We need a plug-in mains power supply for our storage chassis. Two of them share a cage and the load. When one dies, a technician pulls it out from the aisle and slides in a new one while the other carries everything, with no tools and no neighbour disturbed. We'll need 20,000 a year.

It takes 100 to 240 V through a C14 inlet on the front and gives 12 V at 32 A, within 5%, plus 5 V standby at 3 A. If the mains drops out, the 12 V has to hold for 16 ms at 80% load. Air comes from behind, leaves to the aisle, and shouldn't warm by more than 20 K. Keep it under 1.1 kg and the earth path under 0.1 ohm. The bay is 82.5 mm wide and 41 high. The socket's mouth is 251 mm behind the module's face, and the card edge must end at 260. That card is 1.6 thick, with its underside 5 mm above the module's bottom. The socket has 25 ways a side at 2.54, a slot 66.04 long, and a key in the tenth way from the left. The bay's left side has a catch slot 7.8 to 19 mm behind the face and 31.5 to 35 mm up. Once in, the module must stay in until it's released.

Drawing it out takes up to 80 N, and people yank cords with 50. The release should need no more than 15 N from a thumb and survive a 50 N shove. In normal running nothing of ours may stand more than 20 mm in front of the face, because of the rack door. We're a sheet-metal shop with a board line. There's no welding on this line, and our circuit tester only does DC.

# The design

## What the bay and the load ask for

The bay less 0.5 mm of play gives a case 82 x 40.5 mm. It ends 250 mm behind the face, 1 mm short of the socket. The outputs are 12 x 32 + 5 x 3 = 399 W. At an assumed 88% efficiency, about 455 W goes in and 55 W becomes heat. At 100 V that is 4.6 A, inside the inlet's 10 A.

I size the air for a rise of 15 K: 55 / (1.2 x 1005 x 15) = 3.0 l/s.

The mechanical cases are 80 N on the handle, 50 N on the cord and 50 N on the release.

## Fitting a 40 mm fan into 40.5 mm

Two 0.8 mm sheets leave 38.9 mm inside, so a 40 mm fan does not fit between them. I let it fill windows in the floor and the cover, 0.25 mm inside the outer faces. The fan is 28 deep and gives 21 CFM (9.9 l/s) in free air. Its guard is punched in the face.

The inlet stands with its long side upright, 24.6 mm wide over its flange, at the left of the fan. That leaves room above it for the release and at the right for the lamp.

| Choice | Alternative | Why it loses |
|---|---|---|
| 40 mm fan in windows | 38 mm fan inside the sheets | (38/40)² = 0.90: a tenth less swept area |
| Folding handle | Fixed handle | 25 mm for fingers plus a 6 mm rod is 31 mm; the limit is 20 |
| Pivoted latch lever | 1 mm stainless leaf, 50 long, 10 wide, moved 2.9 at its end | hardened like the lever it lasts, but it takes 193,000 x 10 x 1³ x 2.9 / (4 x 50³) = 11 N and 5 N of preload, 16 in all; the limit is 15. At 0.8 mm it takes less, but a pull on the shut catch presses it endways, and it buckles at about 80 N |
| 0.8 face with a 1.2 plate behind | 0.8 face alone | stiffness goes with t³: 0.51 against 0.51 + 1.73, a quarter as stiff |
| 0.8 sheet for the case | 1.2 sheet | about 0.066 m² of sheet, so 0.2 kg more, which breaks the 1.1 kg limit |

## A case that the board can enter

The tray has the floor, the face, the left wall and a 15 mm flange on the right. The cover has the top, the right wall and the rear. With the cover off the rear is open. The board must slide in that way, because the tray's ledge and screw tabs overhang its left edge. The cover's rear wall starts 8 mm up, 1.4 above the card edge, and has about 1,200 mm² of vents.

There is no welding: corners are left open with reliefs and closed by lapped seams and seven screws. Collars drawn from the sheet give 1.8 mm of M3 thread, 3.6 turns.

## Taking 80 N out through a thin face

The handle is a 6 mm rod bent to a U, with legs 32 apart. Its posts take the places of the fan's two left screws, so two screws at the right hold the fan. The posts' tails pass through face and plate and are riveted flush, since the fan sits on the plate.

- Handle bar: 80 x 32 / 4 = 640 Nmm on 21.2 mm³, 30 MPa.
- Pivot pin, if one leg takes everything: 80 / (2 x 2.14 mm²) = 19 MPa.
- Post tail: 80 / 8.55 mm² = 9 MPa.

The face passes the load on to its fold at the floor, a tab under the cover and a return on the right. The inlet's barbs catch behind the plate, so a yanked cord pulls on steel too.

## A catch that the pull cannot open

The lever lies along the left wall and pivots 26.5 mm behind the face. Its tooth stands 2.4 mm out. Pushing the knob right turns it 10 degrees, until the lever meets the end of its slot in the face. The tooth's tip is then about 0.45 mm inside the wall's outer surface.

The catch edge leans back 12 degrees. A square edge would swing about 0.7 mm forward before it cleared the wall, which is all the play in the bay's slot. Above about 14 degrees a pull on the module could turn the tooth inwards. At 12 it still turns it outwards.

The spring has 0.6 wire, 5 mm outside diameter and 7 active coils, about 2.1 N/mm. It gives 5 N at rest and 13 N released. It acts about 20 mm from the pivot and the thumb at least 29, so the knob needs 10 N at most.

## Power and heat

A boost stage holds two 150 uF capacitors at 395 V. A half bridge feeds a 16:1 transformer: 395 / 2 / 16 = 12.3 V. For 16 ms at 80% load the bus gives about 350 x 0.016 = 5.6 J and falls to 345 V. Within 5% means 0.6 V, so everything between the regulated point and the socket must stay under 0.6 / 32 = 19 milliohms.

Five power devices lose 19 W into one aluminium sink, 94 long, with its fins along the air. Films under the board and under the cover keep mains parts from the case.

## Materials and processes at 20,000 a year

| Piece | Material | Process and what it asks |
|---|---|---|
| Tray, cover | galvanised DX51D, 0.8 | progressive die; one thickness, inside bends of 0.8, reliefs |
| Face plate | S355, 1.2, zinc | stamped flat; countersinks for the rivets |
| Latch lever | 420 stainless, 1.0 | stamped, folded, hardened, tumbled |
| Pivot bush | C10C, zinc | headed, drilled, tapped; hollow tail to rivet |
| Handle | C10C, chromed | bent, tongues milled, drilled; holes clear of the bends |
| Posts | C10C, chromed | headed, slotted, cross-drilled; soft tail to rivet |
| Knob | PC-ABS V0 | moulded; 1 degree of draft, cored from below |
| Latch spring | spring steel | coiled |
| Heat sink | 6063-T6 | extruded, sawn, drilled, tapped; one section |
| Liners | PC V0 film, 0.4 | die-cut; the lower one folded |
| Boards | FR4 | etched, routed, soldered; gold card edge with one short ground contact |
| Labels | PET | die-cut |

Bought: fan, inlet, lamp and bezel, wound parts, capacitors, semiconductors, card header, spring pins, solder pins, standoffs, earth stud with washer, nut and terminal, leads, sleeves, bumper and screws.

## Assembly

1. Press standoffs and earth stud into the tray.
2. Fit the face plate, rivet the posts, pin the handle.
3. Snap in the wired inlet and the lamp's bezel; bolt down the earth terminal.
4. Lay in the latch lever and rivet its bush.
5. Slide in the liner, then the finished board from the rear, and screw it down.
6. Fit fan, lamp and leads, then latch spring and knob.
7. Screw on the cover, test, label.

## Check against the brief

- Bay: met. 82 wide; 40.7 high over two layers of label.
- Socket and catch slot: met. The card is 65.8 wide for the 66.04 slot, 1.6 thick with its underside 5 up, keyed in the tenth way, and ends at 260; the tooth lies 8.5 to 18 mm back and 32.7 to 33.7 up.
- 20 mm in front: met only while the handle stays folded. The knob stands out 15.6 and the handle 13 folded flat, or 17 as drawn, 9 degrees open. Swung out it reaches 39, and only friction keeps it folded, so it needs a detent before release.
- Swap without tools: met. Handle and knob are both worked by hand from the aisle.
- Neighbour undisturbed: not shown. A shorted module, or a new one's empty output capacitors, would pull down the shared 12 V. The output needs a blocking MOSFET with a soft start, which isn't in the model yet.
- Mass: estimated at 0.95 kg; to be weighed, since the program leaves out the output rectifiers, output capacitors and fuse.
- 12 V within 5%, standby, load sharing: to be tested. Our DC tester cannot run the mains side.
- Hold-up: estimated at 20 ms, or 16 with capacitors 20% low, if the half bridge holds 12 V down to a 330 V bus; to be tested. The 16 leaves nothing for ripple or ageing, so the capacitors must grow or the half bridge must work from a lower bus.
- Air: 20 K needs 2.3 l/s. The flow against the module's own resistance is to be tested.
- Earth: own stud and toothed washer; resistance to be tested.
- 80 N pull: handle, pins and posts are far below yield. I expect the tray's face to reach an assumed yield of 220 MPa within a millimetre of two relief corners, so those square reliefs must be rounded and the stress worked out again; repeated pulls are then to be tested.
- 50 N on the cord: to be tested.
- Release force: met by calculation, before friction.
- 50 N shove at the knob's far end: the lever holds by calculation. Sideways it sees about 50 x 13.4 / 6.2 = 108 MPa. Straight up or down it sees 50 x 13.4 / 1.02 = 657 MPa, which would bend annealed 304. At the knob's screw the hole leaves 3.1 mm of its width, and even without the collar that makes 50 x 9.6 / 0.517 = 928 MPa. So the lever is of 420 stainless, hardened after folding, which yields above 1,000 MPa. The knob is to be tested, and so is the cover's front corner, which the lever bears on when shoved up.
- Staying in: the tooth's geometry holds under pull; its strength is to be tested.

Trade-offs I accept:
- The fan's windows open the metal shield, so radio noise needs a test.
- The face plate has strips only 1.3 mm wide above and below its air opening.
- The lever cannot be replaced without drilling out its bush.
- A fitted cord crowds the knob but does not lock it.

What I don't accept is that a running module can thus be drawn with 32 A at 12 V on its bare card edge, enough to burn a hand through a ring. So one of the card's ground contacts is separate and ends 2 mm short of the others. When it parts, an optocoupler is to tell the control card, which is live, and the card must stop the half bridge within 1 ms. Even without friction, 80 N over the card's 9 mm in the socket brings 0.95 kg only to √(2 x 80 x 0.009 / 0.95) = 1.23 m/s, so those 2 mm take 1.6 ms. Two things are to be tested: that the contact still touches when the module is pulled forward by the catch's play, and what charge the output capacitors leave on the edge.

The model that follows draws no copper, so the short contact belongs in the board's artwork. The optocoupler has still to be added to the model, and the 1 ms to be measured.

design.py (build123d, millimetres) builds the pieces and their assembly, and ends with product, the parts list, where each made piece names the folder of its shop programs. Its other words: bodies: what moves as one, the first standing still; joins: how the copies of a body hold; joints: a tree, each at 0 in the pose drawn; holds_by: the pair that keeps a setting, or hand, or load; stops: copies that meet at the end of a range; springs: their two ends; cables: drawn only; order: each copy with the way it comes from, and how far; show: about six seconds of the product at work; part_of: the larger machine; yearly: how many are made in a year; spec: the ratings, loads, sizes and flows of such a product; tools: tool points with their payload. Part 1 of 2:

FILE: design.py
"""Redundant hot-swap power module, 400 W: 100 to 240 V in, 12 V 32 A and 5 V standby out."""
import math

from build123d import *


# Case
W, H, L = 82, 40.5, 250
T, R = 0.8, 0.8  # sheet and inside bend radius
BEND = R + T
RIM = H - T  # the cover lies on it
TRAY_L = L - T - 0.1  # the walls' ends back the cover's rear wall
RELIEF, RELIEF_PAST = 1, 0.6
CORNER = BEND + RELIEF_PAST
FACE_X = (1.1, W - T - BEND)
RETURN_Z, RETURN_L = (1, 38.8), 12  # the face's right edge, folded back
FACE_TAB_X, FACE_TAB_L, FACE_SCREW = (16.4, 27.5), 10.5, (22, 6.2)
BROW_X = FACE_TAB_X[1] + RELIEF  # from here on the face rises in front of the cover
BROW_GAP = 0.4
TAB_W, TAB_L, TAB_SCREW_X, TAB_Y = 9, 8.5, 4.5, (99, 239)
LEDGE_W, LEDGE_Y = 4, (55, TAB_Y[1] + TAB_W / 2)  # the left wall laps under the cover
FLANGE_Y0, FLANGE_H = RETURN_L + RELIEF, 15  # lap under the cover's side
SIDE_SCREW_Y, SIDE_SCREW_Z = (7, 95, 238), 11  # the middle screw stands clear of the live control card
SIDE_Z0, REAR_Z0 = 0.3, 8  # lower edges of the cover
SILL_X, SILL_L = (3, 78.5), 5.5  # a return fold stiffens the rear wall
M3, M3_CLEAR, COLLAR_H = 3, 3.4, 1  # drawn collars give the case screws 3.6 turns
CSK_D, CSK_HOLE, CSK_ANGLE = 5.8, 3.8, 120
VENT_X, VENT_PITCH, VENT_W, VENT_COUNT = 9, 5, 3.8, 14
VENT_SLOT_Y, VENT_SLOT_Z = 243, 35
VENT_HOLES = [(VENT_X + (k + 0.5) * VENT_PITCH, 238.5) for k in range(3, VENT_COUNT - 1)]
VENT_COLUMNS = [VENT_X + k * VENT_PITCH for k in range(VENT_COUNT)]
VENT_H, VENT_RISE = 3.5, 4.7
VENT_ROWS = [VENT_SLOT_Z + VENT_H / 2 - (k + 1) * VENT_RISE for k in range(5)]

# A plate behind the face takes the pull of handle and plug to the folds
PLATE_T, PLATE_X, PLATE_Z, PLATE_PAD = 1.2, (1.2, 70), (1.9, 37.6), (38.8, 39.2)
PANEL = T + PLATE_T

# Fan 40 x 28 and its guard
FAN, FAN_L, FAN_PITCH, FAN_FLANGE, FAN_BORE, FAN_HUB = 40, 28, 32, 4, 38.4, 23
FAN_X, FAN_Z = 50, H / 2
FAN_HOLE, FAN_SCREW, FAN_CLEAR = 3.4, 4, 4.4
FAN_ROWS = (FAN_Z - FAN_PITCH / 2, FAN_Z + FAN_PITCH / 2)
POST_X, FAN_SCREW_X = FAN_X - FAN_PITCH / 2, FAN_X + FAN_PITCH / 2
FAN_CSK, FAN_CSK_HOLE = 6.2, 4.2
FAN_BACK, FAN_GAP = PANEL + FAN_L, 0.5
FAN_REAR = FAN_BACK + FAN_GAP
NOTCH_W, NOTCH_WAIST, NOTCH_LOBE = 38.4, 35.4, (PANEL + FAN_FLANGE + FAN_GAP, FAN_BACK - FAN_FLANGE - FAN_GAP)
WINDOW_X, WINDOW_WAIST, WINDOW_Y, LIP_Z = (FAN_X - 19.4, FAN_X + 19.4), 18.4, 2.5, 0.1  # the fan fills a window in the floor too
GUARD_RING, GUARD_EYE = 24.6, 10.2
GUARD_SIDE = [(7.2, 18.3), (11, 14.5), (11, 12.3)]

# Inlet, IEC 60320 C14, and lamp
INLET_X, INLET_Z = 13, 17.8
INLET_CUT, INLET_PLATE, INLET_BOSS = (20, 27.5), (24.6, 34, 1.5), (23.6, 31.5, 4)
RECESS, RECESS_DEPTH, RECESS_CHAMFER = (16.3, 24.25), 17, 4.8
RECESS_FLOOR = RECESS_DEPTH - INLET_BOSS[2]
INLET_BACK, BARB_WAY = 15, (9, 28.9)  # the barbs pass the face and catch behind its plate
INLET_PINS = {"L": (2, -7, 12, 7), "N": (2, 7, 12, 7), "E": (-2, 0, 15, 8)}  # x, z, pin, solder tag; with earth on the left, line is the lower pin
LAMP_X, LAMP_Z, LAMP_HOLE, BEZEL_D = 75.3, 33.7, 4.4, 5.6

# Handle
ROD, REACH, ROD_R, HANDLE_POSE = 6, 26, 7, 9
TONGUE, SHOULDER = 2.4, 4.4
POST_D, POST_L, POST_SLOT, POST_ROUND = 6.5, 13, 2.6, 0.8
PIN_D, PIN_Y = 2, 10
SLOT_FLOOR = PIN_Y - ROD / 2 - 0.05
RIVET_D, RIVET_HEAD = 3.3, 4.8  # each post's tail is riveted flush into the face plate

# Latch
PIVOT, SWING = (TAB_SCREW_X, 26.5), 10
BUSH_D, BUSH_L, BUSH_PLAY = 5, 1.2, 0.2  # the shoulder that the lever turns on
BUSH_HEAD, BUSH_SHANK, BUSH_MOUTH, BUSH_LIP = (7, 0.5), 4, 3.2, (4.9, 0.35)
SHELF = RIM - BUSH_HEAD[1] - BUSH_L
LEVER_T, LEVER_R, LEVER_Z = 1, 1.5, SHELF + 0.1
LEVER_X, LEVER_END, EYE_D, SWELL = (4.5, 11.6), 51, 8.2, 2  # it swells beside the eye, where it is bent most
TAIL_X, TAIL_Y, GATE_Y = 6, 38, (-2.2, 2.5)  # the tail tapers to clear the wall
GATE_X, GATE_Z = 3.4, LEVER_Z - 0.2  # the lever's slot in the face
TOOTH_Y, TOOTH_OUT, TOOTH_LAND, TOOTH_Z, RAMP_X = (8.5, 18), 2.4, 1.5, 32.7, 0.5
TOOTH_RELIEF = 12  # the catch face leans back, so that its tip swings clear of the cage's edge
TOOTH_TIP = TOOTH_Y[0] + (RAMP_X + TOOTH_OUT) * math.tan(math.radians(TOOTH_RELIEF))
TOOTH_WINDOW = (TOOTH_Y[0] - 1.6, TOOTH_Y[1] + 0.6, TOOTH_Z - 0.8, TOOTH_Z + LEVER_T + 0.8)
SPRING_Y, SPRING_Z, SPRING_D, SPRING_WIRE = 46.5, 32.5, 5, 0.6
SEAT_HOLE, SEAT_H, LUG_Z = 2.4, 0.8, 28.5
LUG_X = LEVER_X[1] + LEVER_R
SPRING_L = LUG_X - T
KNOB_X, KNOB_Y, KNOB_Z = (3.2, 12.6), (-15.6, -2.6), 34.3
KNOB_ROUNDS, KNOB_WALL, KNOB_STEP = (6.5, 2.8), 1.4, (-4, 35.5)
KNOB_SCREW, KNOB_CSK = (sum(KNOB_X) / 2, -6), 6.4
TIP_W = KNOB_X[1] - KNOB_X[0] - 2 * KNOB_WALL - 0.5

# Labels: middle and size
LABEL_T, FILM_CORNER = 0.1, 1.5
RATING_LABEL, TEST_LABEL, SERIAL_LABEL = ((43.9, 144), (73, 94)), ((60, 200), (30, 16)), ((41, 148), (6, 56))

PCB_T, BOARD_Z = 1.6, 5
DECK = BOARD_Z + PCB_T
BOARD_X, BOARD_Y = (3, 78.5), (35, 248)
PITCH, LEAD_OUT, LEAD_PLAY = 2.54, 1.5, 0.3
EDGE_W, EDGE_Y, EDGE_CHAMFER = 65.8, 260, 1  # card edge for a socket of 2 x 25 ways at 2.54, whose slot is 66.04 long
WAYS = [W / 2 + (k - 12) * PITCH for k in range(25)]
KEY_X, KEY_W, KEY_L = WAYS[9], 1.6, 9  # the key slot parts ground from 12 V
MOUNTS, MOUNT_HOLE, STANDOFF_D = [(8, 58), (73.5, 41), (8, 158), (73.5, 203), (13, 241), (73.5, 241)], 3.2, 4.2
EARTH = (19, 29)
FILM, FILM_R, FILM_HOLE = 0.4, 0.6, 5
LINER_X, LINER_Y, LINER_H = (1.7, 79.3), (34, 247), (29, 36)
ROOF_X, ROOF_Y = (10, 79), (55, 190)
LOOM_X, LOOM_Z, LOOM_PITCH, SLEEVE, SLEEVE_WALL = LINER_X[1] - FILM - 1, (26.8, 33), 1.05, (2, 5.4), 0.45
BUMPER, BUMPER_D = (62.5, 118), 9.5
SINK_X, SINK_H, SPINE, FIN_L, FIN_T, FIN_PITCH, FINS = 46, 30, 5, 10, 1.2, 4.8, 6
WING_L, WINGS = 7, 2  # fins over the devices
FOOT_X, FOOT_H = (-5.5, -1.5), 6  # the foot stands back from the devices' leads and pads, for creepage
SINK_PIN, SINK_PIN_IN, SINK_PIN_END, SINK_PINS = 2, 6, 7, 4
DEVICE_Z, TAB_T, BRIDGE_T = 17.4, 2.7, 3.5
SINK_Y, SINK_L = 68, 94
DEVICES_Y = BRIDGE_Y, BOOST_Y, DIODE_Y, LOW_Y, HIGH_Y = 88, 109, 124, 141, 155
BULK_D, BULK_H = 25, 25
HEADER, HEADER_WAYS, HEADER_PIN = (72.5, 104), (*range(4), *range(8, 18), 20, 21), 0.7
CARD_X, CARD_Y, CARD_H, CARD_ROW = HEADER[0] + PITCH / 2, (100, 163), 26, 4
MAINS_PLUG, MAINS_PITCH = (18.5, 50), 7.92  # JST VH
FAN_PLUG, LAMP_PLUG, PLUG_PITCH = (74.3, 220.3), (74.3, 231.7), 2  # JST PH

# Soldered parts: diameter of the leads, and their places about the part's origin
BRIDGE_LEADS = 1.2, [(2.5, (1.5 - k) * 2 * PITCH) for k in range(4)]
MOSFET_LEADS = 0.8, [(2.7, -PITCH), (7, 0), (2.7, PITCH)]
DIODE_LEADS = 0.8, [(2.7, -PITCH), (2.7, PITCH)]
FILTER_LEADS = 1.1, [(-5, -7.5), (5, -7.5), (-5, 7.5), (5, 7.5)]
BOOST_LEADS = 1.2, [(0, -10), (0, 10)]
TANK_LEADS = 1, [(3.5, 0), (-3.5, 0)]
BULK_LEADS = 1.7, [(-5, 0), (5, 0)]
MAIN_LEADS = 2.2, [(-3, -15), (7, -15), (-12, 15), (0, 15), (12, 15)]
STANDBY_LEADS = 0.7, [(-6.4, -7.5), (-2.1, -7.5), (3, -7.5), (6.4, -7.5), (-4.2, 7.5), (4.2, 7.5)]
HEADER_LEADS = HEADER_PIN, [(0, k * PITCH) for k in HEADER_WAYS]
SINK_LEADS = SINK_PIN, [(sum(FOOT_X) / 2, SINK_PIN_END + k * (SINK_L - 2 * SINK_PIN_END) / (SINK_PINS - 1)) for k in range(SINK_PINS)]
SOLDERED = {  # reference: leads, x, y, turn
    "D1": (BRIDGE_LEADS, SINK_X, BRIDGE_Y, 0),
    "D2": (DIODE_LEADS, SINK_X, DIODE_Y, 0),
    "Q1": (MOSFET_LEADS, SINK_X, BOOST_Y, 0),
    "Q2": (MOSFET_LEADS, SINK_X, LOW_Y, 0),
    "Q3": (MOSFET_LEADS, SINK_X, HIGH_Y, 0),
    "L1": (FILTER_LEADS, 47, 53.5, 0),
    "L2": (FILTER_LEADS, 64.5, 73, 90),
    "L3": (BOOST_LEADS, 62.5, 118, 0),
    "L4": (TANK_LEADS, 24.5, 153, 0),
    "C1": (BULK_LEADS, 16, 83.5, 0),
    "C2": (BULK_LEADS, 16, 109.5, 0),
    "T1": (MAIN_LEADS, 20, 181, 0),
    "T2": (STANDBY_LEADS, 56.7, 181, 0),
    "J5": (HEADER_LEADS, *HEADER, 0),
    "HS1": (SINK_LEADS, SINK_X, SINK_Y, 0),
}

UP = (Align.CENTER, Align.CENTER, Align.MIN)
DOWN = (Align.CENTER, Align.CENTER, Align.MAX)
CUT = Mode.SUBTRACT


def front(y):
    """A plane at depth y with axes x and z; it faces the aisle."""
    return Plane.XZ.offset(-y)


def span(u0, u1, v0, v1, mode=Mode.ADD):
    with Locations(((u0 + u1) / 2, (v0 + v1) / 2)):
        Rectangle(abs(u1 - u0), abs(v1 - v0), mode=mode)


def folded(plane, width, *points, t=T, r=R):
    """A strip of folded sheet whose middle follows the points."""
    with BuildPart() as strip:
        with BuildSketch(plane):
            with BuildLine():
                FilletPolyline(*points, radius=r + t / 2)
            trace(line_width=t)
        extrude(amount=width, dir=plane.z_dir)
    return strip.part


def collar(hole=M3, high=COLLAR_H, t=T):
    """A collar drawn from the sheet, which lies under z = 0."""
    Cylinder((hole + t) / 2, high, align=UP)
    Cylinder(hole / 2, 2 * max(high, t), mode=CUT)


def leads(table, top):
    d, places = table
    with Locations(*[(x, y, -PCB_T - LEAD_OUT) for x, y in places]):
        Cylinder(d / 2, top + PCB_T + LEAD_OUT, align=UP)


def seat(ref):
    _, x, y, turn = SOLDERED[ref]
    return Location((x, y, DECK), (0, 0, turn))


def lead_holes(ref):
    return [tuple((seat(ref) * Pos(*p)).position)[:2] for p in SOLDERED[ref][0][1]]


def guard_opening():
    with BuildSketch() as opening:
        x, z = GUARD_SIDE[-1]
        Polygon((0, z - x), *GUARD_SIDE[::-1], *[(-u, v) for u, v in GUARD_SIDE], align=None)
        Circle(GUARD_RING / 2, mode=CUT)
    return opening.sketch


def floor_window():
    with BuildSketch() as window:
        span(FAN_X - WINDOW_WAIST / 2, FAN_X + WINDOW_WAIST / 2, 0, FAN_REAR)
        span(*WINDOW_X, 0, NOTCH_LOBE[0])
        span(*WINDOW_X, NOTCH_LOBE[1], FAN_REAR)
    return window.sketch


SHELF_Y = (PIVOT[1] - TAB_W / 2, PIVOT[1] + TAB_W / 2)


def make_tray():
    m, lap = T / 2, W - 1.5 * T
    with BuildPart() as tray:
        add(folded(front(TRAY_L), TRAY_L - CORNER, (m, RIM), (m, m), (W / 2, m)))
        add(folded(front(TRAY_L), TRAY_L - FLANGE_Y0, (W / 2, m), (lap, m), (lap, FLANGE_H)))
        add(folded(Plane.YZ.offset(CORNER), W - T - 2 * CORNER, (m, RIM), (m, m), (FLANGE_Y0, m)))
        with BuildSketch():
            add(floor_window())
            span(WINDOW_X[0], W, 0, WINDOW_Y)
        extrude(amount=CORNER, mode=CUT)
        # Face
        with BuildSketch(front(T)):
            span(FACE_X[0], CORNER, CORNER, RIM)
            span(WINDOW_X[0] + RELIEF, FACE_X[1], LIP_Z, RIM)
            span(BROW_X, FACE_X[1], RIM, H)
        extrude(amount=T)
        add(folded(Plane.XY.offset(RETURN_Z[0]), RETURN_Z[1] - RETURN_Z[0], (FACE_X[1] - T, m), (lap, m), (lap, RETURN_L)))
        with BuildSketch(front(T)):
            span(GATE_X, FACE_TAB_X[0], GATE_Z, RIM)
            span(FACE_TAB_X[0], BROW_X, RIM - BEND, RIM)
            with Locations((INLET_X, INLET_Z)):
                RectangleRounded(*INLET_CUT, 0.3)
                Rectangle(*BARB_WAY)
            with Locations((LAMP_X, LAMP_Z)):
                Circle(LAMP_HOLE / 2)
            with Locations(*[(POST_X, z) for z in FAN_ROWS]):
                Circle(M3_CLEAR / 2)
            with Locations((FAN_X, FAN_Z)):
                Circle(GUARD_EYE / 2)
                with PolarLocations(0, 4):
                    add(guard_opening())
        extrude(amount=T, mode=CUT)
        with Locations(*[front(0) * Pos(FAN_SCREW_X, z) for z in FAN_ROWS]):
            CounterSinkHole(FAN_CSK_HOLE / 2, FAN_CSK / 2, T, CSK_ANGLE)
        add(folded(Plane.YZ.offset(FACE_TAB_X[0]), FACE_TAB_X[1] - FACE_TAB_X[0], (m, RIM - 2 * BEND), (m, RIM - m), (FACE_TAB_L, RIM - m)))
        # Left wall
        with BuildSketch(Plane.YZ):
            span(0, CORNER, CORNER, RIM)
        extrude(amount=T)
        with BuildSketch(Plane.YZ):
            span(*TOOTH_WINDOW)
            span(SHELF_Y[0] - RELIEF, SHELF_Y[1] + RELIEF, SHELF - CORNER, RIM)
            span(LEDGE_Y[0] - RELIEF, L, RIM - CORNER, RIM)
        extrude(amount=T, mode=CUT)
        for (y0, y1), z, reach in ((SHELF_Y, SHELF, TAB_L), (LEDGE_Y, RIM, LEDGE_W)):
            add(folded(front(y1), y1 - y0, (m, z - CORNER), (m, z - m), (reach, z - m)))
        with BuildSketch(Plane.XY.offset(RIM)):
            for y in TAB_Y:
                span(LEDGE_W, TAB_L, y - TAB_W / 2, y + TAB_W / 2)
        extrude(amount=-T)
        # Collars tapped M3, the spring's seat, and holes for the clinched parts
        with Locations((*PIVOT, SHELF)):
            Hole(BUSH_SHANK / 2, T)
        with Locations(*[Location((x, y, RIM - T), (180, 0, 0)) for x, y in [FACE_SCREW, *[(TAB_SCREW_X, y) for y in TAB_Y]]]):
            collar()
        with Locations(*[Location((W - 2 * T, y, SIDE_SCREW_Z), (0, -90, 0)) for y in SIDE_SCREW_Y]):
            collar()
        with Locations(Location((T, SPRING_Y, SPRING_Z), (0, 90, 0))):
            collar(SEAT_HOLE, SEAT_H)
        with BuildSketch():
            with Locations(*MOUNTS):
                Circle(STANDOFF_D / 2)
            with Locations(EARTH):
                Circle(M3 / 2)
        extrude(amount=T, mode=CUT)
    return tray.part


TOP_SCREWS = [FACE_SCREW, PIVOT, *[(TAB_SCREW_X, y) for y in TAB_Y]]


def cover_notch():
    with BuildSketch() as notch:
        span(BROW_X - BROW_GAP, FACE_X[1] + BROW_GAP, 0, T + BROW_GAP)
        span(FAN_X - NOTCH_WAIST / 2, FAN_X + NOTCH_WAIST / 2, 0, FAN_REAR)
        span(FAN_X - NOTCH_W / 2, FAN_X + NOTCH_W / 2, 0, NOTCH_LOBE[0])
        span(FAN_X - NOTCH_W / 2, FAN_X + NOTCH_W / 2, NOTCH_LOBE[1], FAN_REAR)
    return notch.sketch


def make_cover():
    m = T / 2
    with BuildPart() as cover:
        add(folded(front(L - CORNER), L - CORNER, (0, H - m), (W - m, H - m), (W - m, SIDE_Z0)))
        add(folded(Plane.YZ, W - CORNER, (L - CORNER, H - m), (L - m, H - m), (L - m, H - CORNER)))
        # The rear wall laps over the ends of the side walls
        with BuildSketch(front(L)):
            span(0, W, REAR_Z0 + CORNER, H - CORNER)
        extrude(amount=T)
        with BuildSketch(Plane.YZ.offset(W - T)):
            span(L - CORNER, TRAY_L, SIDE_Z0, H - CORNER)
        extrude(amount=T)
        add(folded(Plane.YZ.offset(SILL_X[0]), SILL_X[1] - SILL_X[0], (L - m, REAR_Z0 + CORNER), (L - m, REAR_Z0 + m), (L - SILL_L, REAR_Z0 + m)))
        with BuildSketch(Plane.XY.offset(H)):
            add(cover_notch())
            with Locations(*VENT_HOLES):
                Circle(VENT_W / 2)
        extrude(amount=-T, mode=CUT)
        # Vents: slots round the rear edge, and a grid under them
        with BuildSketch(front(L)):
            for x in VENT_COLUMNS:
                span(x - VENT_W / 2, x + VENT_W / 2, VENT_SLOT_Z, H)
            with Locations(*[(x, z) for x in VENT_COLUMNS for z in VENT_ROWS]):
                Rectangle(VENT_W, VENT_H)
        extrude(amount=L - VENT_SLOT_Y, mode=CUT)
        with Locations(*[Pos(x, y, H) for x, y in TOP_SCREWS], *[Location((W, y, SIDE_SCREW_Z), (0, 90, 0)) for y in SIDE_SCREW_Y]):
            CounterSinkHole(CSK_HOLE / 2, CSK_D / 2, T, CSK_ANGLE)
    return cover.part


def plate_outline():
    with BuildSketch() as outline:
        span(*PLATE_X, *PLATE_Z)
        with Locations((FAN_X, FAN_Z)):
            RectangleRounded(*PLATE_PAD, 2)
    return outline.sketch


def plate_opening():
    corner, flat = GUARD_SIDE[0]
    with BuildSketch() as opening:
        with Locations((FAN_X, FAN_Z)):
            Rectangle(2 * flat, 2 * flat)
        chamfer(opening.vertices(), flat - corner)
    return opening.sketch


def make_face_plate():
    with BuildPart() as plate:
        with BuildSketch():
            add(plate_outline())
            add(plate_opening(), mode=CUT)
            with Locations((INLET_X, INLET_Z)):
                RectangleRounded(*INLET_CUT, 1, mode=CUT)
            with Locations(*[(FAN_SCREW_X, z) for z in FAN_ROWS]):
                Circle(FAN_CLEAR / 2, mode=CUT)
        extrude(amount=PLATE_T)
        with Locations(*[Location((POST_X, z, 0), (180, 0, 0)) for z in FAN_ROWS]):
            CounterSinkHole(M3_CLEAR / 2, RIVET_HEAD / 2, PLATE_T, 90)
    return plate.part

def lever_plate():
    x, y = KNOB_SCREW
    with BuildSketch() as plate:
        Polygon((LEVER_X[0], 0), (LEVER_X[1], 0), (LEVER_X[1], LEVER_END), (TAIL_X, LEVER_END), (LEVER_X[0], TAIL_Y), align=None)
        Polygon((LEVER_X[1], TOOTH_Y[0]), (LEVER_X[1] + SWELL, PIVOT[1]), (LEVER_X[1], TAIL_Y), align=None)
        span(GATE_X, LEVER_X[1], *GATE_Y)
        span(x - TIP_W / 2, x + TIP_W / 2, y, 0)
        with Locations(KNOB_SCREW):
            Circle(TIP_W / 2)
        with Locations(PIVOT):
            Circle(EYE_D / 2)
            Circle((BUSH_D + BUSH_PLAY) / 2, mode=CUT)
    return plate.sketch

def make_latch_lever():
    t, r = LEVER_T, LEVER_R
    mid, leg, low = LEVER_Z + t / 2, LEVER_X[0] - r - t / 2, TOOTH_Z + t / 2
    with BuildPart() as lever:
        with BuildSketch(Plane.XY.offset(LEVER_Z)):
            add(lever_plate())
        extrude(amount=t)
        # The tooth steps down and out through the wall; its ramp leads into the cage
        add(folded(front(TOOTH_Y[1]), TOOTH_Y[1] - TOOTH_Y[0], (LEVER_X[1], mid), (leg, mid), (leg, low), (-TOOTH_OUT, low), t=t, r=r))
        with BuildSketch(Plane.XY.offset(TOOTH_Z)):
            Polygon((-TOOTH_OUT, TOOTH_TIP + TOOTH_LAND), (RAMP_X, TOOTH_Y[1]), (-TOOTH_OUT, TOOTH_Y[1]), align=None)
            Polygon((-TOOTH_OUT, TOOTH_Y[0]), (RAMP_X, TOOTH_Y[0]), (-TOOTH_OUT, TOOTH_TIP), align=None)
        extrude(amount=t, mode=CUT)
        add(folded(front(LEVER_END), 2 * (LEVER_END - SPRING_Y), (TAIL_X, mid), (LUG_X + t / 2, mid), (LUG_X + t / 2, LUG_Z), t=t, r=r))
        with Locations(Location((LUG_X, SPRING_Y, SPRING_Z), (0, -90, 0))):
            collar(SEAT_HOLE, SEAT_H, t)
        with Locations(Location((*KNOB_SCREW, LEVER_Z), (180, 0, 0))):
            collar(t=t)
    return lever.part


def pivot_bush(tail):
    """Stands on the shelf at z = 0. Its head keeps the lever on, and it is tapped M3 for a cover screw."""
    with BuildPart() as bush:
        with Locations((0, 0, BUSH_L)):
            Cylinder(BUSH_HEAD[0] / 2, BUSH_HEAD[1], align=UP)
        Cylinder(BUSH_D / 2, BUSH_L, align=UP)
        Cylinder(BUSH_SHANK / 2, T, align=DOWN)
        Hole(M3 / 2)
        with Locations((0, 0, -T)):
            Cylinder(tail[0] / 2, tail[1], align=DOWN)
            Cylinder(BUSH_MOUTH / 2, tail[1], align=DOWN, mode=CUT)
    return bush.part


def make_pivot_bush():
    return pivot_bush(BUSH_LIP)


def make_latch_spring():
    with BuildPart() as spring:
        with BuildSketch():
            Circle(SPRING_D / 2)
            Circle(SPRING_D / 2 - SPRING_WIRE, mode=CUT)
        extrude(amount=SPRING_L)
    return spring.part


def knob_plan(inset, rear):
    with BuildSketch() as plan:
        span(KNOB_X[0] + inset, KNOB_X[1] - inset, KNOB_Y[0] + inset, rear)
        for side, radius in zip((0, -1), KNOB_ROUNDS):
            corners = plan.vertices().group_by(Axis.X)[side]
            fillet(corners.sort_by(Axis.Y)[0], radius - inset)
    return plan.sketch


def knob_body():
    with BuildPart() as body:
        with BuildSketch(Plane.XY.offset(KNOB_Z)):
            add(knob_plan(0, KNOB_Y[1]))
        extrude(amount=H - KNOB_Z, taper=1)
        fillet(body.edges().group_by(Axis.Z)[-1], 0.7)
        # Grip ribs where the thumb pushes
        with Locations((KNOB_X[0] + KNOB_ROUNDS[0], KNOB_Y[0] + KNOB_ROUNDS[0], KNOB_Z)):
            with PolarLocations(KNOB_ROUNDS[0] - 0.2, 4, 195, 52, endpoint=True):
                Cone(0.6, 0.45, H - KNOB_Z - 1, align=UP)
    return body.part


def make_knob():
    with BuildPart() as knob:
        add(knob_body())
        with BuildSketch(Plane.XY.offset(KNOB_Z)):
            add(knob_plan(KNOB_WALL, 0))
        extrude(amount=LEVER_Z + LEVER_T - KNOB_Z, taper=1, mode=CUT)
        with BuildSketch(Plane.YZ):  # clears the inlet's flange
            Polygon((KNOB_STEP[0] - 1, KNOB_Z), (0, KNOB_Z), (0, KNOB_STEP[1]), KNOB_STEP, align=None)
        extrude(amount=W, mode=CUT)
        with Locations((*KNOB_SCREW, H)):
            CounterSinkHole(CSK_HOLE / 2, KNOB_CSK / 2, H - LEVER_Z, CSK_ANGLE)
    return knob.part


def make_handle():
    """Pivots about z. One corner of each tongue is round; the square one stops it straight out."""
    r, z = ROD / 2, FAN_PITCH / 2
    with BuildPart() as handle:
        with BuildLine(Plane.XZ):
            FilletPolyline((-r, -z), (REACH, -z), (REACH, z), (-r, z), radius=ROD_R)
        with BuildSketch(Plane.YZ.offset(-r)):
            with Locations((0, -z)):
                Circle(r)
        sweep()
        with BuildSketch(Plane.XZ):
            span(-r, SHOULDER, -z - ROD, z + ROD)
            for leg in (-z, z):
                span(-r, SHOULDER, leg - TONGUE / 2, leg + TONGUE / 2, CUT)
        extrude(amount=ROD, both=True, mode=CUT)
        with BuildSketch():
            span(-r, 0, 0, r)
            Circle(r, mode=CUT)
            Circle(PIN_D / 2)
        extrude(amount=FAN_PITCH, both=True, mode=CUT)
    return handle.part


def post_body(tail):
    with BuildPart() as post:
        Cylinder(POST_D / 2, POST_L, align=UP)
        fillet(post.edges().sort_by(Axis.Z)[-1], POST_ROUND)
        with Locations((0, 0, SLOT_FLOOR)):
            Box(2 * POST_D, POST_SLOT, POST_L, align=UP, mode=CUT)
        with Locations(Location((0, 0, PIN_Y), (90, 0, 0))):
            Cylinder(PIN_D / 2, 2 * POST_D, mode=CUT)
        Cylinder(RIVET_D / 2, tail, align=DOWN)
    return post.part


def make_post():
    with BuildPart() as post:
        add(post_body(PANEL))
        with Locations((0, 0, -PANEL)):
            Cone(RIVET_HEAD / 2, RIVET_D / 2, (RIVET_HEAD - RIVET_D) / 2, align=UP)
    return post.part


def sink_section():
    with BuildSketch() as section:
        span(*FOOT_X, 0, FOOT_H)
        span(-SPINE, 0, FOOT_H, SINK_H)
        for k in range(FINS):
            top = SINK_H - k * FIN_PITCH
            span(-SPINE - FIN_L, WING_L if k < WINGS else -SPINE, top - FIN_T, top)
        fillet(section.vertices(), 0.5)
    return section.sketch


def make_pfc_sink():
    """Carries the half bridge too: 19 W in all."""
    with BuildPart() as sink:
        with BuildSketch(Plane.XZ):
            add(sink_section())
        extrude(amount=-SINK_L)
        with Locations(*[Location((0, y - SINK_Y, DEVICE_Z), (0, 90, 0)) for y in DEVICES_Y]):
            Hole(M3 / 2, SPINE + 1)  # tapped M3
        with Locations(*SINK_LEADS[1]):
            Cylinder(SINK_PIN / 2, SINK_PIN_IN + 1, align=UP, mode=CUT)
    return sink.part


def board_outline():
    with BuildSketch() as outline:
        span(*BOARD_X, *BOARD_Y)
        span((W - EDGE_W) / 2, (W + EDGE_W) / 2, BOARD_Y[1], EDGE_Y)
        with Locations((KEY_X, EDGE_Y)):
            SlotOverall(2 * KEY_L, KEY_W, rotation=90, mode=CUT)
        chamfer(outline.vertices().group_by(Axis.Y)[-1], EDGE_CHAMFER)
        fillet(outline.vertices().filter_by_position(Axis.Y, *BOARD_Y), 1)
    return outline.sketch


def make_main_board():
    with BuildPart() as board:
        with BuildSketch():
            add(board_outline())
            with Locations(*MOUNTS):
                Circle(MOUNT_HOLE / 2, mode=CUT)
            for ref, ((d, _), *_) in SOLDERED.items():
                with Locations(*lead_holes(ref)):
                    Circle((d + LEAD_PLAY) / 2, mode=CUT)
        extrude(amount=PCB_T)
    return board.part


def card_outline():
    with BuildSketch() as outline:
        span(0, CARD_Y[1] - CARD_Y[0], 0, CARD_H)
        fillet(outline.vertices(), 1)
    return outline.sketch


CARD_HOLES = [(CARD_Y[1] - y, CARD_ROW) for _, y in lead_holes("J5")]


def make_control_card():
    with BuildPart() as card:
        with BuildSketch():
            add(card_outline())
            with Locations(*CARD_HOLES):
                Circle((HEADER_PIN + LEAD_PLAY) / 2, mode=CUT)
        extrude(amount=PCB_T)
    return card.part


def make_liner():
    m = FILM / 2
    left, right, floor = LINER_X[0] + m, LINER_X[1] - m, T + m
    with BuildPart() as liner:
        add(folded(front(LINER_Y[1]), LINER_Y[1] - LINER_Y[0], (left, LINER_H[0]), (left, floor), (right, floor), (right, LINER_H[1]), t=FILM, r=FILM_R))
        with Locations(*[Pos(x, y, T) for x, y in MOUNTS], *[Location((right, y, SIDE_SCREW_Z), (0, 90, 0)) for y in SIDE_SCREW_Y[1:]]):
            Cylinder(FILM_HOLE / 2, 4 * FILM, mode=CUT)
    return liner.part


def film(size, thickness):
    with BuildPart() as sheet:
        with BuildSketch():
            RectangleRounded(*size, FILM_CORNER)
        extrude(amount=thickness)
    return sheet.part


ROOF = ((sum(ROOF_X) / 2, sum(ROOF_Y) / 2), (ROOF_X[1] - ROOF_X[0], ROOF_Y[1] - ROOF_Y[0]))


def make_roof_liner():
    return film(ROOF[1], FILM)


def make_rating_label():
    return film(RATING_LABEL[1], LABEL_T)


def make_test_label():
    return film(TEST_LABEL[1], LABEL_T)


def make_serial_label():
    return film(SERIAL_LABEL[1], LABEL_T)


# Bought parts: catalogue outlines and mountings, without windings, slits, teeth and knurls
def make_fan_frame():
    """Fan 40: holes on a square of 32. The outlet is at z = 0."""
    with BuildPart() as frame:
        with BuildSketch():
            Circle(FAN / 2 + 1.2)
            Rectangle(FAN, FAN, mode=Mode.INTERSECT)
            with GridLocations(FAN_PITCH, FAN_PITCH, 2, 2):
                Circle(3.2)
        extrude(amount=-FAN_L)
        with BuildSketch(Plane.XY, Plane.XY.offset(FAN_FLANGE - FAN_L)):
            RectangleRounded(FAN, FAN, 3)
        extrude(amount=-FAN_FLANGE)
        Hole(FAN_BORE / 2)
        with GridLocations(FAN_PITCH, FAN_PITCH, 2, 2):
            Hole(FAN_HOLE / 2)
        with PolarLocations(FAN / 2 - 5, 3, -90):
            Box(9, 2, 4, align=DOWN)
        Cylinder(FAN_HUB / 2, 7, align=DOWN)
        Cylinder(FAN_HUB / 2 - 3, FAN_L - 5, align=DOWN)
    return frame.part


def make_fan_impeller():
    with BuildPart() as impeller:
        with PolarLocations(FAN / 2 - 5.5, 5):
            with Locations((0, 0, -17)):
                Box(12, 0.9, 19, rotation=(38, 0, 0))
        Cylinder(FAN_BORE / 2 - 0.5, FAN_L, align=DOWN, mode=Mode.INTERSECT)
        with Locations((0, 0, -7.3)):
            Cylinder(FAN_HUB / 2, FAN_L - 8.5, align=DOWN)
        Cylinder(FAN_HUB / 2 - 2.9, FAN_L - 4.8, align=DOWN, mode=CUT)
    return impeller.part


def make_inlet():
    """IEC 60320 C14, on its side; the panel's face is at z = 0."""
    w, h = INLET_CUT[0] - 0.2, INLET_CUT[1] - 0.2
    floor = -RECESS_FLOOR
    with BuildPart() as inlet:
        for *size, high in (INLET_PLATE, INLET_BOSS, (w, h, -INLET_BACK)):
            with BuildSketch():
                RectangleRounded(*size, 1)
            extrude(amount=high)
        fillet(inlet.edges().group_by(Axis.Z)[-1], 0.5)
        with BuildSketch(Plane.YZ):  # snap barbs
            Polygon((h / 2, -PANEL), (h / 2, -7), (h / 2 + 0.6, -PANEL), align=None)
            mirror(about=Plane.YZ)
        extrude(amount=4, both=True)
        with BuildSketch(Plane.XY.offset(floor)) as recess:
            Rectangle(*RECESS)
            chamfer(recess.vertices().group_by(Axis.X)[0], RECESS_CHAMFER)
            fillet(recess.vertices().group_by(Axis.X)[-1], 2)
        extrude(amount=RECESS_DEPTH, mode=CUT)
        with Locations(*[(x, y, floor) for x, y, *_ in INLET_PINS.values()]):
            Box(4, 0.8, INLET_BACK, align=DOWN, mode=CUT)
    return inlet.part


def inlet_pin(pole):
    *_, length, tail = INLET_PINS[pole]
    with BuildPart() as pin:
        Box(4, 2, length, align=UP)
        chamfer(pin.edges().group_by(Axis.Z)[-1], 0.5)
        Box(4, 0.8, INLET_BACK + tail - RECESS_FLOOR, align=DOWN)
    return pin.part


def pin_seat(pole):
    x, z, *_ = INLET_PINS[pole]
    return on_face(INLET_X + x, INLET_Z + z, RECESS_FLOOR)


def make_bezel():
    with BuildPart() as bezel:
        with BuildSketch(Plane.XZ):
            r = LAMP_HOLE / 2
            Polygon((1.5, 1), (1.5, -2.6), (1.9, -2.6), (1.9, -3.6), (1.6, -3.6), (1.9, -4), (r, -4), (r + 0.3, -T), (r, -T), (r, 0), (BEZEL_D / 2, 0), (BEZEL_D / 2, 0.6), (r, 1), align=None)
        revolve(axis=Axis.Z)
    return bezel.part


def make_lamp():
    with BuildPart() as lamp:
        Cylinder(1.5, 5.2, align=UP)
        fillet(lamp.edges().sort_by(Axis.Z)[-1], 1.4)
        Cylinder(1.9, 1, align=UP)
        with GridLocations(PITCH, 0, 2, 1):
            Box(0.5, 0.5, 4, align=DOWN)
    return lamp.part


def flat_screw(d, length, head):
    """Countersunk at 120 degrees and undercut for thin sheet, with a cross recess."""
    with BuildPart() as screw:
        Cylinder(d / 2, length, align=DOWN)
        chamfer(screw.edges().sort_by(Axis.Z)[0], 0.3)
        Cone(d / 2 + 0.3, head / 2, csk_depth(head, d + 0.6), align=DOWN)
        with BuildSketch(Plane.XZ, Plane.YZ):
            Polygon((-1.6, 0), (-0.4, -1.6), (0.4, -1.6), (1.6, 0), align=None)
        extrude(amount=0.35, both=True, mode=CUT)
    return screw.part


def csk_depth(outer, inner):
    return (outer - inner) / 2 / math.tan(math.radians(CSK_ANGLE / 2))


def pan_screw(length):
    with BuildPart() as screw:
        Cylinder(2.8, 2.4, align=UP)
        fillet(screw.edges().sort_by(Axis.Z)[-1], 1.2)
        Cylinder(M3 / 2, length, align=DOWN)
        with Locations((0, 0, 2.4)):
            with PolarLocations(0, 2, 0, 180):
                Box(3, 0.7, 1.5, align=DOWN, mode=CUT)
    return screw.part


def sleeve(outer, bore, length):
    with BuildPart() as part:
        with BuildSketch():
            Circle(outer / 2)
            if bore:
                Circle(bore / 2, mode=CUT)
        extrude(amount=length)
    return part.part


def make_nut():
    with BuildPart() as nut:
        with BuildSketch():
            RegularPolygon(5.5 / 2, 6, major_radius=False)
            Circle(M3 / 2, mode=CUT)
        extrude(amount=2.4)
    return nut.part


def make_earth_lug():
    with BuildPart() as lug:
        with BuildSketch():
            Circle(3)
            span(-9, 0, -1.6, 1.6)
            Circle(MOUNT_HOLE / 2, mode=CUT)
        extrude(amount=0.8)
        with Locations(Location((-7, 0, 1.7), (0, 90, 0))):
            Cylinder(1.7, 5)
    return lug.part


def device(table, width, thick, low, high, tab):
    """A fully insulated power package that stands with its back at x = 0; the thermal paste is left out"""
    with BuildPart() as part:
        with BuildSketch(Plane.XZ):
            span(0, tab, low, high)
            span(0, thick, low, DEVICE_Z - 3.4)
        extrude(amount=width / 2, both=True)
        with Locations(Location((0, 0, DEVICE_Z), (0, 90, 0))):
            Hole(MOUNT_HOLE / 2)
        leads(table, low + 1)
        for x, y in table[1]:
            if x > thick:  # set forward for creepage
                with Locations((x, y, low + 0.5)):
                    Box(x - thick + 1, table[0], 1, align=(Align.MAX, Align.CENTER, Align.CENTER))
    return part.part


def ring_choke(table, outer, width):
    """A wound ring that stands on a base plate."""
    with BuildPart() as choke:
        with Locations(Location((0, 0, outer / 2 + 1), (0, 90, 0))):
            Cylinder(outer / 2, width)
            Hole(outer / 6)
        fillet(choke.edges().filter_by(GeomType.CIRCLE), outer / 7)
        Box(width, 0.85 * outer, 1.6, align=UP)
        leads(table, 1)
    return choke.part


def transformer(table, base, core, coil):
    with BuildPart() as part:
        Box(*base, 3, align=UP)
        with Locations((0, 0, 3)):
            Box(*core, align=UP)
        with Locations((0, 0, 3 + core[2] / 2)):
            Cylinder(coil / 2, 0.65 * core[2])
        leads(table, 1)
    return part.part


def make_bulk_capacitor():
    with BuildPart() as can:
        Cylinder(BULK_D / 2, BULK_H, align=UP)
        fillet(can.edges().filter_by(GeomType.CIRCLE), 1)
        leads(BULK_LEADS, 1)
    return can.part


def make_header():
    with BuildPart() as header:
        with BuildSketch():
            span(-PITCH / 2, PITCH / 2, -PITCH / 2, (HEADER_WAYS[-1] + 0.5) * PITCH)
        extrude(amount=PITCH)
        leads(HEADER_LEADS, CARD_ROW + HEADER_PIN)
        with Locations(*[Location((x, y, CARD_ROW), (0, 90, 0)) for x, y in HEADER_LEADS[1]]):
            Cylinder(HEADER_PIN / 2 - 0.05, PITCH / 2 + PCB_T + 0.8, align=UP)
    return header.part


def make_lead_sleeve():
    """Lies flat round the leads of fan or lamp where they pass the mains side; it is threaded on before their plug is pinned."""
    with BuildPart() as tube:
        with BuildSketch(Plane.XZ):
            SlotOverall(SLEEVE[1], SLEEVE[0], rotation=90)
            offset(amount=-SLEEVE_WALL, mode=CUT)
        extrude(amount=ROOF_Y[0] - ROOF_Y[1])
    return tube.part


def on_face(x, z, y=0):
    return Location((x, y, z), (90, 0, 0))


if __name__ == "__main__":
    case_screw, fan_screw = flat_screw(M3, 4, CSK_D), flat_screw(FAN_SCREW, 10, FAN_CSK)
    board_screw, device_screw = pan_screw(5), pan_screw(8)
    # Pins are drawn as fitted; free, the spring pin is 0.3 over its hole and the knurl 0.2
    post, pivot_pin, sink_pin = make_post(), sleeve(PIN_D + 0.04, 1.2, ROD), sleeve(SINK_PIN + 0.04, 0, SINK_PIN_IN + PCB_T + LEAD_OUT)
    standoff, lead_sleeve, bulk = sleeve(STANDOFF_D, M3, BOARD_Z), make_lead_sleeve(), make_bulk_capacitor()
    mosfet, filter_choke = device(MOSFET_LEADS, 10.2, 4.7, 4.8, 20.7, TAB_T), ring_choke(FILTER_LEADS, 22, 13)
    assembly = Compound(children=[
        Location() * make_tray(),  # Tray-1
        Location() * make_cover(),  # Cover-1
        *[Pos(x, y, H) * case_screw for x, y in TOP_SCREWS],  # Case screw
        *[Location((W, y, SIDE_SCREW_Z), (0, 90, 0)) * case_screw for y in SIDE_SCREW_Y],  # Case screw
        Pos(*RATING_LABEL[0], H) * make_rating_label(),  # Rating label-1
        Pos(*TEST_LABEL[0], H) * make_test_label(),  # Test label-1
        Pos(*SERIAL_LABEL[0], H + LABEL_T) * make_serial_label(),  # Serial label-1
        on_face(0, 0, PANEL) * make_face_plate(),  # Face plate-1
        on_face(FAN_X, FAN_Z, PANEL) * make_fan_frame(),  # Fan frame-1
        on_face(FAN_X, FAN_Z, PANEL) * make_fan_impeller(),  # Fan impeller-1
        *[on_face(FAN_SCREW_X, z) * fan_screw for z in FAN_ROWS],  # Fan screw
        *[on_face(POST_X, z) * post for z in FAN_ROWS],  # Handle post
        *[Pos(POST_X, -PIN_Y, z - ROD / 2) * pivot_pin for z in FAN_ROWS],  # Pivot pin
        Location((POST_X, -PIN_Y, FAN_Z), (0, 0, -HANDLE_POSE)) * make_handle(),  # Handle-1
        Location() * make_latch_lever(),  # Latch lever-1
        Location() * make_knob(),  # Latch knob-1
        Pos(*KNOB_SCREW, H - csk_depth(KNOB_CSK, CSK_D)) * case_screw,  # Knob screw-1
        Pos(*PIVOT, SHELF) * make_pivot_bush(),  # Pivot bush-1
        Location((T, SPRING_Y, SPRING_Z), (0, 90, 0)) * make_latch_spring(),  # Latch spring-1
        on_face(INLET_X, INLET_Z) * make_inlet(),  # Inlet-1
        *[pin_seat(pole) * inlet_pin(pole) for pole in "LN"],  # Inlet pin
        pin_seat("E") * inlet_pin("E"),  # Inlet earth pin-1
        on_face(LAMP_X, LAMP_Z) * make_bezel(),  # Lamp bezel-1
        on_face(LAMP_X, LAMP_Z, 3.6) * make_lamp(),  # Status lamp-1
        Pos(*EARTH) * sleeve(M3, 0, 8),  # Earth stud-1
        Pos(*EARTH, T) * sleeve(6, MOUNT_HOLE, 0.6),  # Toothed washer-1
        Pos(*EARTH, T + 0.6) * make_earth_lug(),  # Earth lug-1
        Pos(*EARTH, T + 1.4) * make_nut(),  # Earth nut-1
        *[Pos(*p) * standoff for p in MOUNTS],  # Standoff
        Location() * make_liner(),  # Liner-1
        Pos(*BUMPER, T + FILM) * sleeve(BUMPER_D, 0, BOARD_Z - T - FILM),  # Board bumper-1

        *[Pos(LOOM_X, ROOF_Y[0], z) * lead_sleeve for z in LOOM_Z],  # Lead sleeve
        Pos(*ROOF[0], RIM - FILM) * make_roof_liner(),  # Roof liner-1
        Pos(0, 0, BOARD_Z) * make_main_board(),  # Main board-1
        *[Pos(*p, DECK) * board_screw for p in MOUNTS],  # Board screw
        Plane((CARD_X + PCB_T, CARD_Y[1], DECK), (0, -1, 0), (-1, 0, 0)).location * make_control_card(),  # Control card-1
        seat("J5") * make_header(),  # Card header-1
        seat("HS1") * make_pfc_sink(),  # PFC heat sink-1
        *[Pos(*p, BOARD_Z - LEAD_OUT) * sink_pin for p in lead_holes("HS1")],  # Sink pin

        seat("D1") * device(BRIDGE_LEADS, 22, BRIDGE_T, 4, 22.5, BRIDGE_T),  # Bridge rectifier-1
        seat("D2") * device(DIODE_LEADS, 10.2, 4.7, 4.8, 20.7, TAB_T),  # Boost diode-1
        *[seat(ref) * mosfet for ref in ("Q1", "Q2", "Q3")],  # MOSFET
        Location((SINK_X + BRIDGE_T, BRIDGE_Y, DECK + DEVICE_Z), (0, 90, 0)) * device_screw,  # Device screw-1
        *[Location((SINK_X + TAB_T, y, DECK + DEVICE_Z), (0, 90, 0)) * device_screw for y in DEVICES_Y[1:]],  # Device screw
        *[seat(ref) * filter_choke for ref in ("L1", "L2")],  # Filter choke
        seat("L3") * ring_choke(BOOST_LEADS, 28, 15),  # Boost choke-1
        seat("L4") * ring_choke(TANK_LEADS, 18, 10),  # Resonant choke-1
        *[seat(ref) * bulk for ref in ("C1", "C2")],  # Bulk capacitor
        seat("T1") * transformer(MAIN_LEADS, (32, 34), (32, 22, 25), 27),  # Main transformer-1
        seat("T2") * transformer(STANDBY_LEADS, (16, 18), (16, 5, 25), 12),  # Standby transformer-1
    ])


def copies(name, *numbers):
    return [f"{name}-{n}" for n in numbers]


def put(names, way=(0, 0, 1), travel=45):
    return {"put": names, "from": way, "travel": travel}


def made(folder, material, finish, **more):
    return {"folder": folder, "material": material, "finish": finish, **more}


def bought(name, finish, material, grams, **more):
    return {"bought": name, "finish": finish, "material": material, "grams": grams, **more}


def thread(d, pitch, z0, z1, male=True):
    return [{"male": male, "d": d, "pitch": pitch, "from": [0, 0, z0], "to": [0, 0, z1]}]


def wire(d, colour, *through):
    return {"d": d, "finish": f"{colour} plastic", "through": [["case", p, way] for p, way in through]}


def tag(pole):
    x, z, _, tail = INLET_PINS[pole]
    return (INLET_X + x, INLET_BACK + tail, INLET_Z + z), (0, 1, 0)


def mains(colour, pole, way, z):
    """A lead from the inlet's tag, over the fuse at height z, down into the mains plug."""
    x, y = MAINS_PLUG[0], MAINS_PLUG[1] + way * MAINS_PITCH
    return wire(2.4, colour, tag(pole), ((x, y - 6, z), (0, 1, 0)), ((x, y, z - 6), (0, 0, -1)), ((x, y, DECK), (0, 0, -1)))


def loom(colour, start, z, plug, way):
    """A lead that runs at height z through its sleeve on the right wall to its plug at the board's rear."""
    x, y = plug[0], plug[1] + way * PLUG_PITCH
    return wire(1, colour, (start, (0, 1, 0)), ((LOOM_X, ROOF_Y[0], z), (0, 1, 0)), ((LOOM_X, 205, z), (0, 1, 0)), ((x, y, DECK + 12), (0, 0, -1)), ((x, y, DECK), (0, 0, -1)))


STEEL, FAN_NAME = "galvanised steel DX51D", "fan 40 x 28 12 V 6.6 W 21 CFM 340 Pa"
INLET_NAME = "IEC 60320 C14 inlet 250 V 10 A, snap-in for a panel of 2"
AISLE, BEHIND, RIGHT, BELOW = (0, -1, 0), (0, 1, 0), (1, 0, 0), (0, 0, -1)
ON_BOARD = [*copies("Filter choke", 1, 2), "Boost choke-1", "Resonant choke-1", *copies("Bulk capacitor", 1, 2), "Main transformer-1", "Standby transformer-1"]
ON_SINK = ["Bridge rectifier-1", "Boost diode-1", *copies("MOSFET", 1, 2, 3)]
SIX, PINS = range(1, len(MOUNTS) + 1), copies("Sink pin", *range(1, SINK_PINS + 1))

product = {
    "name": "Redundant hot-swap power module, 400 W",
    "yearly": 20000,
    "pieces": {
        "Tray": made("tray", STEEL, "zinc steel"),
        "Cover": made("cover", STEEL, "zinc steel"),
        "Face plate": made("face_plate", "structural steel S355", "zinc steel"),
        "Latch lever": made("latch_lever", "stainless steel 420", "stainless steel"),  # hardened after folding
        "Pivot bush": made("pivot_bush", "cold-heading steel C10C", "zinc steel", set=True),
        "Latch knob": made("latch_knob", "PC-ABS V0", "#17806a plastic"),
        "Latch spring": made("latch_spring", "spring steel", "steel"),
        "Handle": made("handle", "cold-heading steel C10C", "chrome"),
        "Handle post": made("handle_post", "cold-heading steel C10C", "chrome", set=True),
        "PFC heat sink": made("pfc_sink", "aluminium 6063-T6", "aluminium"),
        "Main board": made("main_board", "FR4", "green"),
        "Control card": made("control_card", "FR4", "green"),
        "Liner": made("liner", "PC V0", "#e6e4dc plastic"),
        "Roof liner": made("roof_liner", "PC V0", "#e6e4dc plastic"),
        "Rating label": made("rating_label", "PET", "#d3d3a4 plastic"),
        "Test label": made("test_label", "PET", "#b4dc64 plastic"),
        "Serial label": made("serial_label", "PET", "white plastic"),
        "Fan frame": bought(FAN_NAME, "black plastic", "PBT-GF30 V0", 36),
        "Fan impeller": bought(FAN_NAME, "black plastic", "PBT-GF30 V0", 14),
        "Inlet": bought(INLET_NAME, "black plastic", "PA6-GF30 V0", 5),
        "Inlet pin": bought(INLET_NAME, "nickel", "brass", 1),
        "Inlet earth pin": bought(INLET_NAME, "nickel", "brass", 1.2),
        "Lamp bezel": bought("LED holder 3 mm, snap-in", "black plastic", "PA6", 0.1),
        "Status lamp": {"bought": "LED 3", "finish": "clear"},
        # Case, knob, board and device screws have a locking patch
        "Case screw": bought("countersunk screw M3 x 4, 120 degrees, cross recess", "nickel", "steel", 0.3, threads=thread(M3, 0.5, -T, -4)),
        "Knob screw": bought("countersunk screw M3 x 4, 120 degrees, cross recess, black", "blackened steel", "steel", 0.3, threads=thread(M3, 0.5, -T, -4)),
        "Fan screw": bought("countersunk thread-forming screw 4 x 10, cross recess", "nickel", "steel", 0.8, threads=thread(FAN_SCREW, -1.4, -T, -10)),
        "Board screw": {"bought": "ISO7045 M3x5"},
        "Device screw": {"bought": "ISO7045 M3x8"},
        "Pivot pin": bought("spring pin ISO 8752 2 x 6", "steel", "stainless spring steel 301", 0.1),
        # Standoffs and stud are the thin-sheet kind; their flush heads are left out
        "Standoff": {"bought": "STANDOFF M3x5"},
        "Earth stud": {"bought": "STUD M3x8"},
        "Toothed washer": bought("toothed lock washer DIN 6798 A 3.2", "zinc steel", "spring steel", 0.1),
        "Earth lug": bought("ring terminal M3, 1.5 mm2", "tin", "copper", 0.6),
        "Earth nut": {"bought": "ISO4032 M3"},
        "Board bumper": bought("self-adhesive bumper 9.5 x 3.8", "black rubber", "rubber", 0.3),
        "Lead sleeve": bought("PVC sleeving 3 x 0.45, 105 C, 600 V", "black plastic", "PVC", 0.9),
        "Card header": bought("right-angle pin header 2.54, 22 ways, 16 fitted", "black plastic", "brass", 1.5),
        "Sink pin": bought("knurled solder pin 2 x 9", "tin", "brass", 0.25),
        "Bridge rectifier": bought("bridge rectifier GBU 8 A 800 V, 7 W", "black plastic", "copper", 4),
        "Boost diode": bought("SiC diode 600 V 6 A TO-220F, 2 W", "black plastic", "copper", 2),
        "MOSFET": bought("MOSFET 600 V 0.19 ohm TO-220F, 7 W", "black plastic", "copper", 2),  # the half bridge's two lose 1.5 W each
        "Filter choke": bought("common-mode choke 2 x 4 mH 8 A, 1 W", "copper", "copper", 22),
        "Boost choke": bought("PFC ring choke 650 uH 6 A, 4 W", "copper", "copper", 48),
        "Resonant choke": bought("resonant ring choke 25 uH 3 A, 1 W", "copper", "copper", 11),
        "Bulk capacitor": bought("electrolytic capacitor 150 uF 450 V, 25 x 25", "#4a2428 plastic", "aluminium", 18),
        "Main transformer": bought("transformer PQ32, 16:1+1 turns, reinforced insulation, 6 W", "#d9b93c plastic", "copper", 85),
        "Standby transformer": bought("flyback transformer EEL16, 100:11:14 turns, reinforced insulation, 1 W", "#d9b93c plastic", "copper", 12),
    },
    "bodies": {"case": ["Tray-1"], "handle": ["Handle-1"], "latch": ["Latch lever-1", "Latch knob-1", "Knob screw-1"], "impeller": ["Fan impeller-1"]},
    "joins": [
        *[[name, "Tray-1", "press"] for name in [*copies("Standoff", *SIX), "Earth stud-1"]],  # clinched
        ["Pivot bush-1", "Tray-1", "stake"], *[[name, "Face plate-1", "stake"] for name in copies("Handle post", 1, 2)],
        ["Inlet-1", "Face plate-1", "snap"], ["Lamp bezel-1", "Tray-1", "snap"], ["Status lamp-1", "Lamp bezel-1", "snap"],
        *[[f"Pivot pin-{n}", f"Handle post-{n}", "press"] for n in (1, 2)],
        *[[name, "Cover-1", "glue"] for name in ("Rating label-1", "Test label-1", "Roof liner-1")],
        ["Serial label-1", "Rating label-1", "glue"], ["Board bumper-1", "Liner-1", "glue"], *[[name, "Liner-1", "glue"] for name in copies("Lead sleeve", 1, 2)],
        *[[name, "Main board-1", "glue"] for name in ("Boost choke-1", "Main transformer-1", *copies("Bulk capacitor", 1, 2))],  # the beads of adhesive are left out
        *[[name, "PFC heat sink-1", "press"] for name in PINS],
        *[[name, "Main board-1", "solder"] for name in [*ON_BOARD, *ON_SINK, *PINS, "Card header-1"]],
        ["Card header-1", "Control card-1", "solder"],
    ],
    "joints": [
        {"name": "handle", "type": "hinge", "on": "case", "moves": "handle", "at": [POST_X, -PIN_Y, FAN_Z], "axis": BELOW,
         "range": [-HANDLE_POSE, 90 - HANDLE_POSE], "holds_by": ["Pivot pin-1", "Handle-1"]},
        {"name": "latch", "type": "hinge", "on": "case", "moves": "latch", "at": [*PIVOT, LEVER_Z], "axis": [0, 0, 1], "range": [0, SWING]},
        {"name": "fan", "type": "hinge", "on": "case", "moves": "impeller", "at": [FAN_X, FAN_L / 2, FAN_Z], "axis": AISLE},
    ],
    "stops": [
        {"joint": "latch", "at": 0, "between": ["Latch lever-1", "Tray-1"]},
        {"joint": "latch", "at": SWING, "between": ["Latch lever-1", "Tray-1"]},
        *[{"joint": "handle", "at": end - HANDLE_POSE, "between": ["Handle-1", "Handle post-1"]} for end in (0, 90)],
    ],
    "springs": [{"copy": "Latch spring-1", "from": ["case", [T, SPRING_Y, SPRING_Z]], "to": ["latch", [LUG_X, SPRING_Y, SPRING_Z]]}],
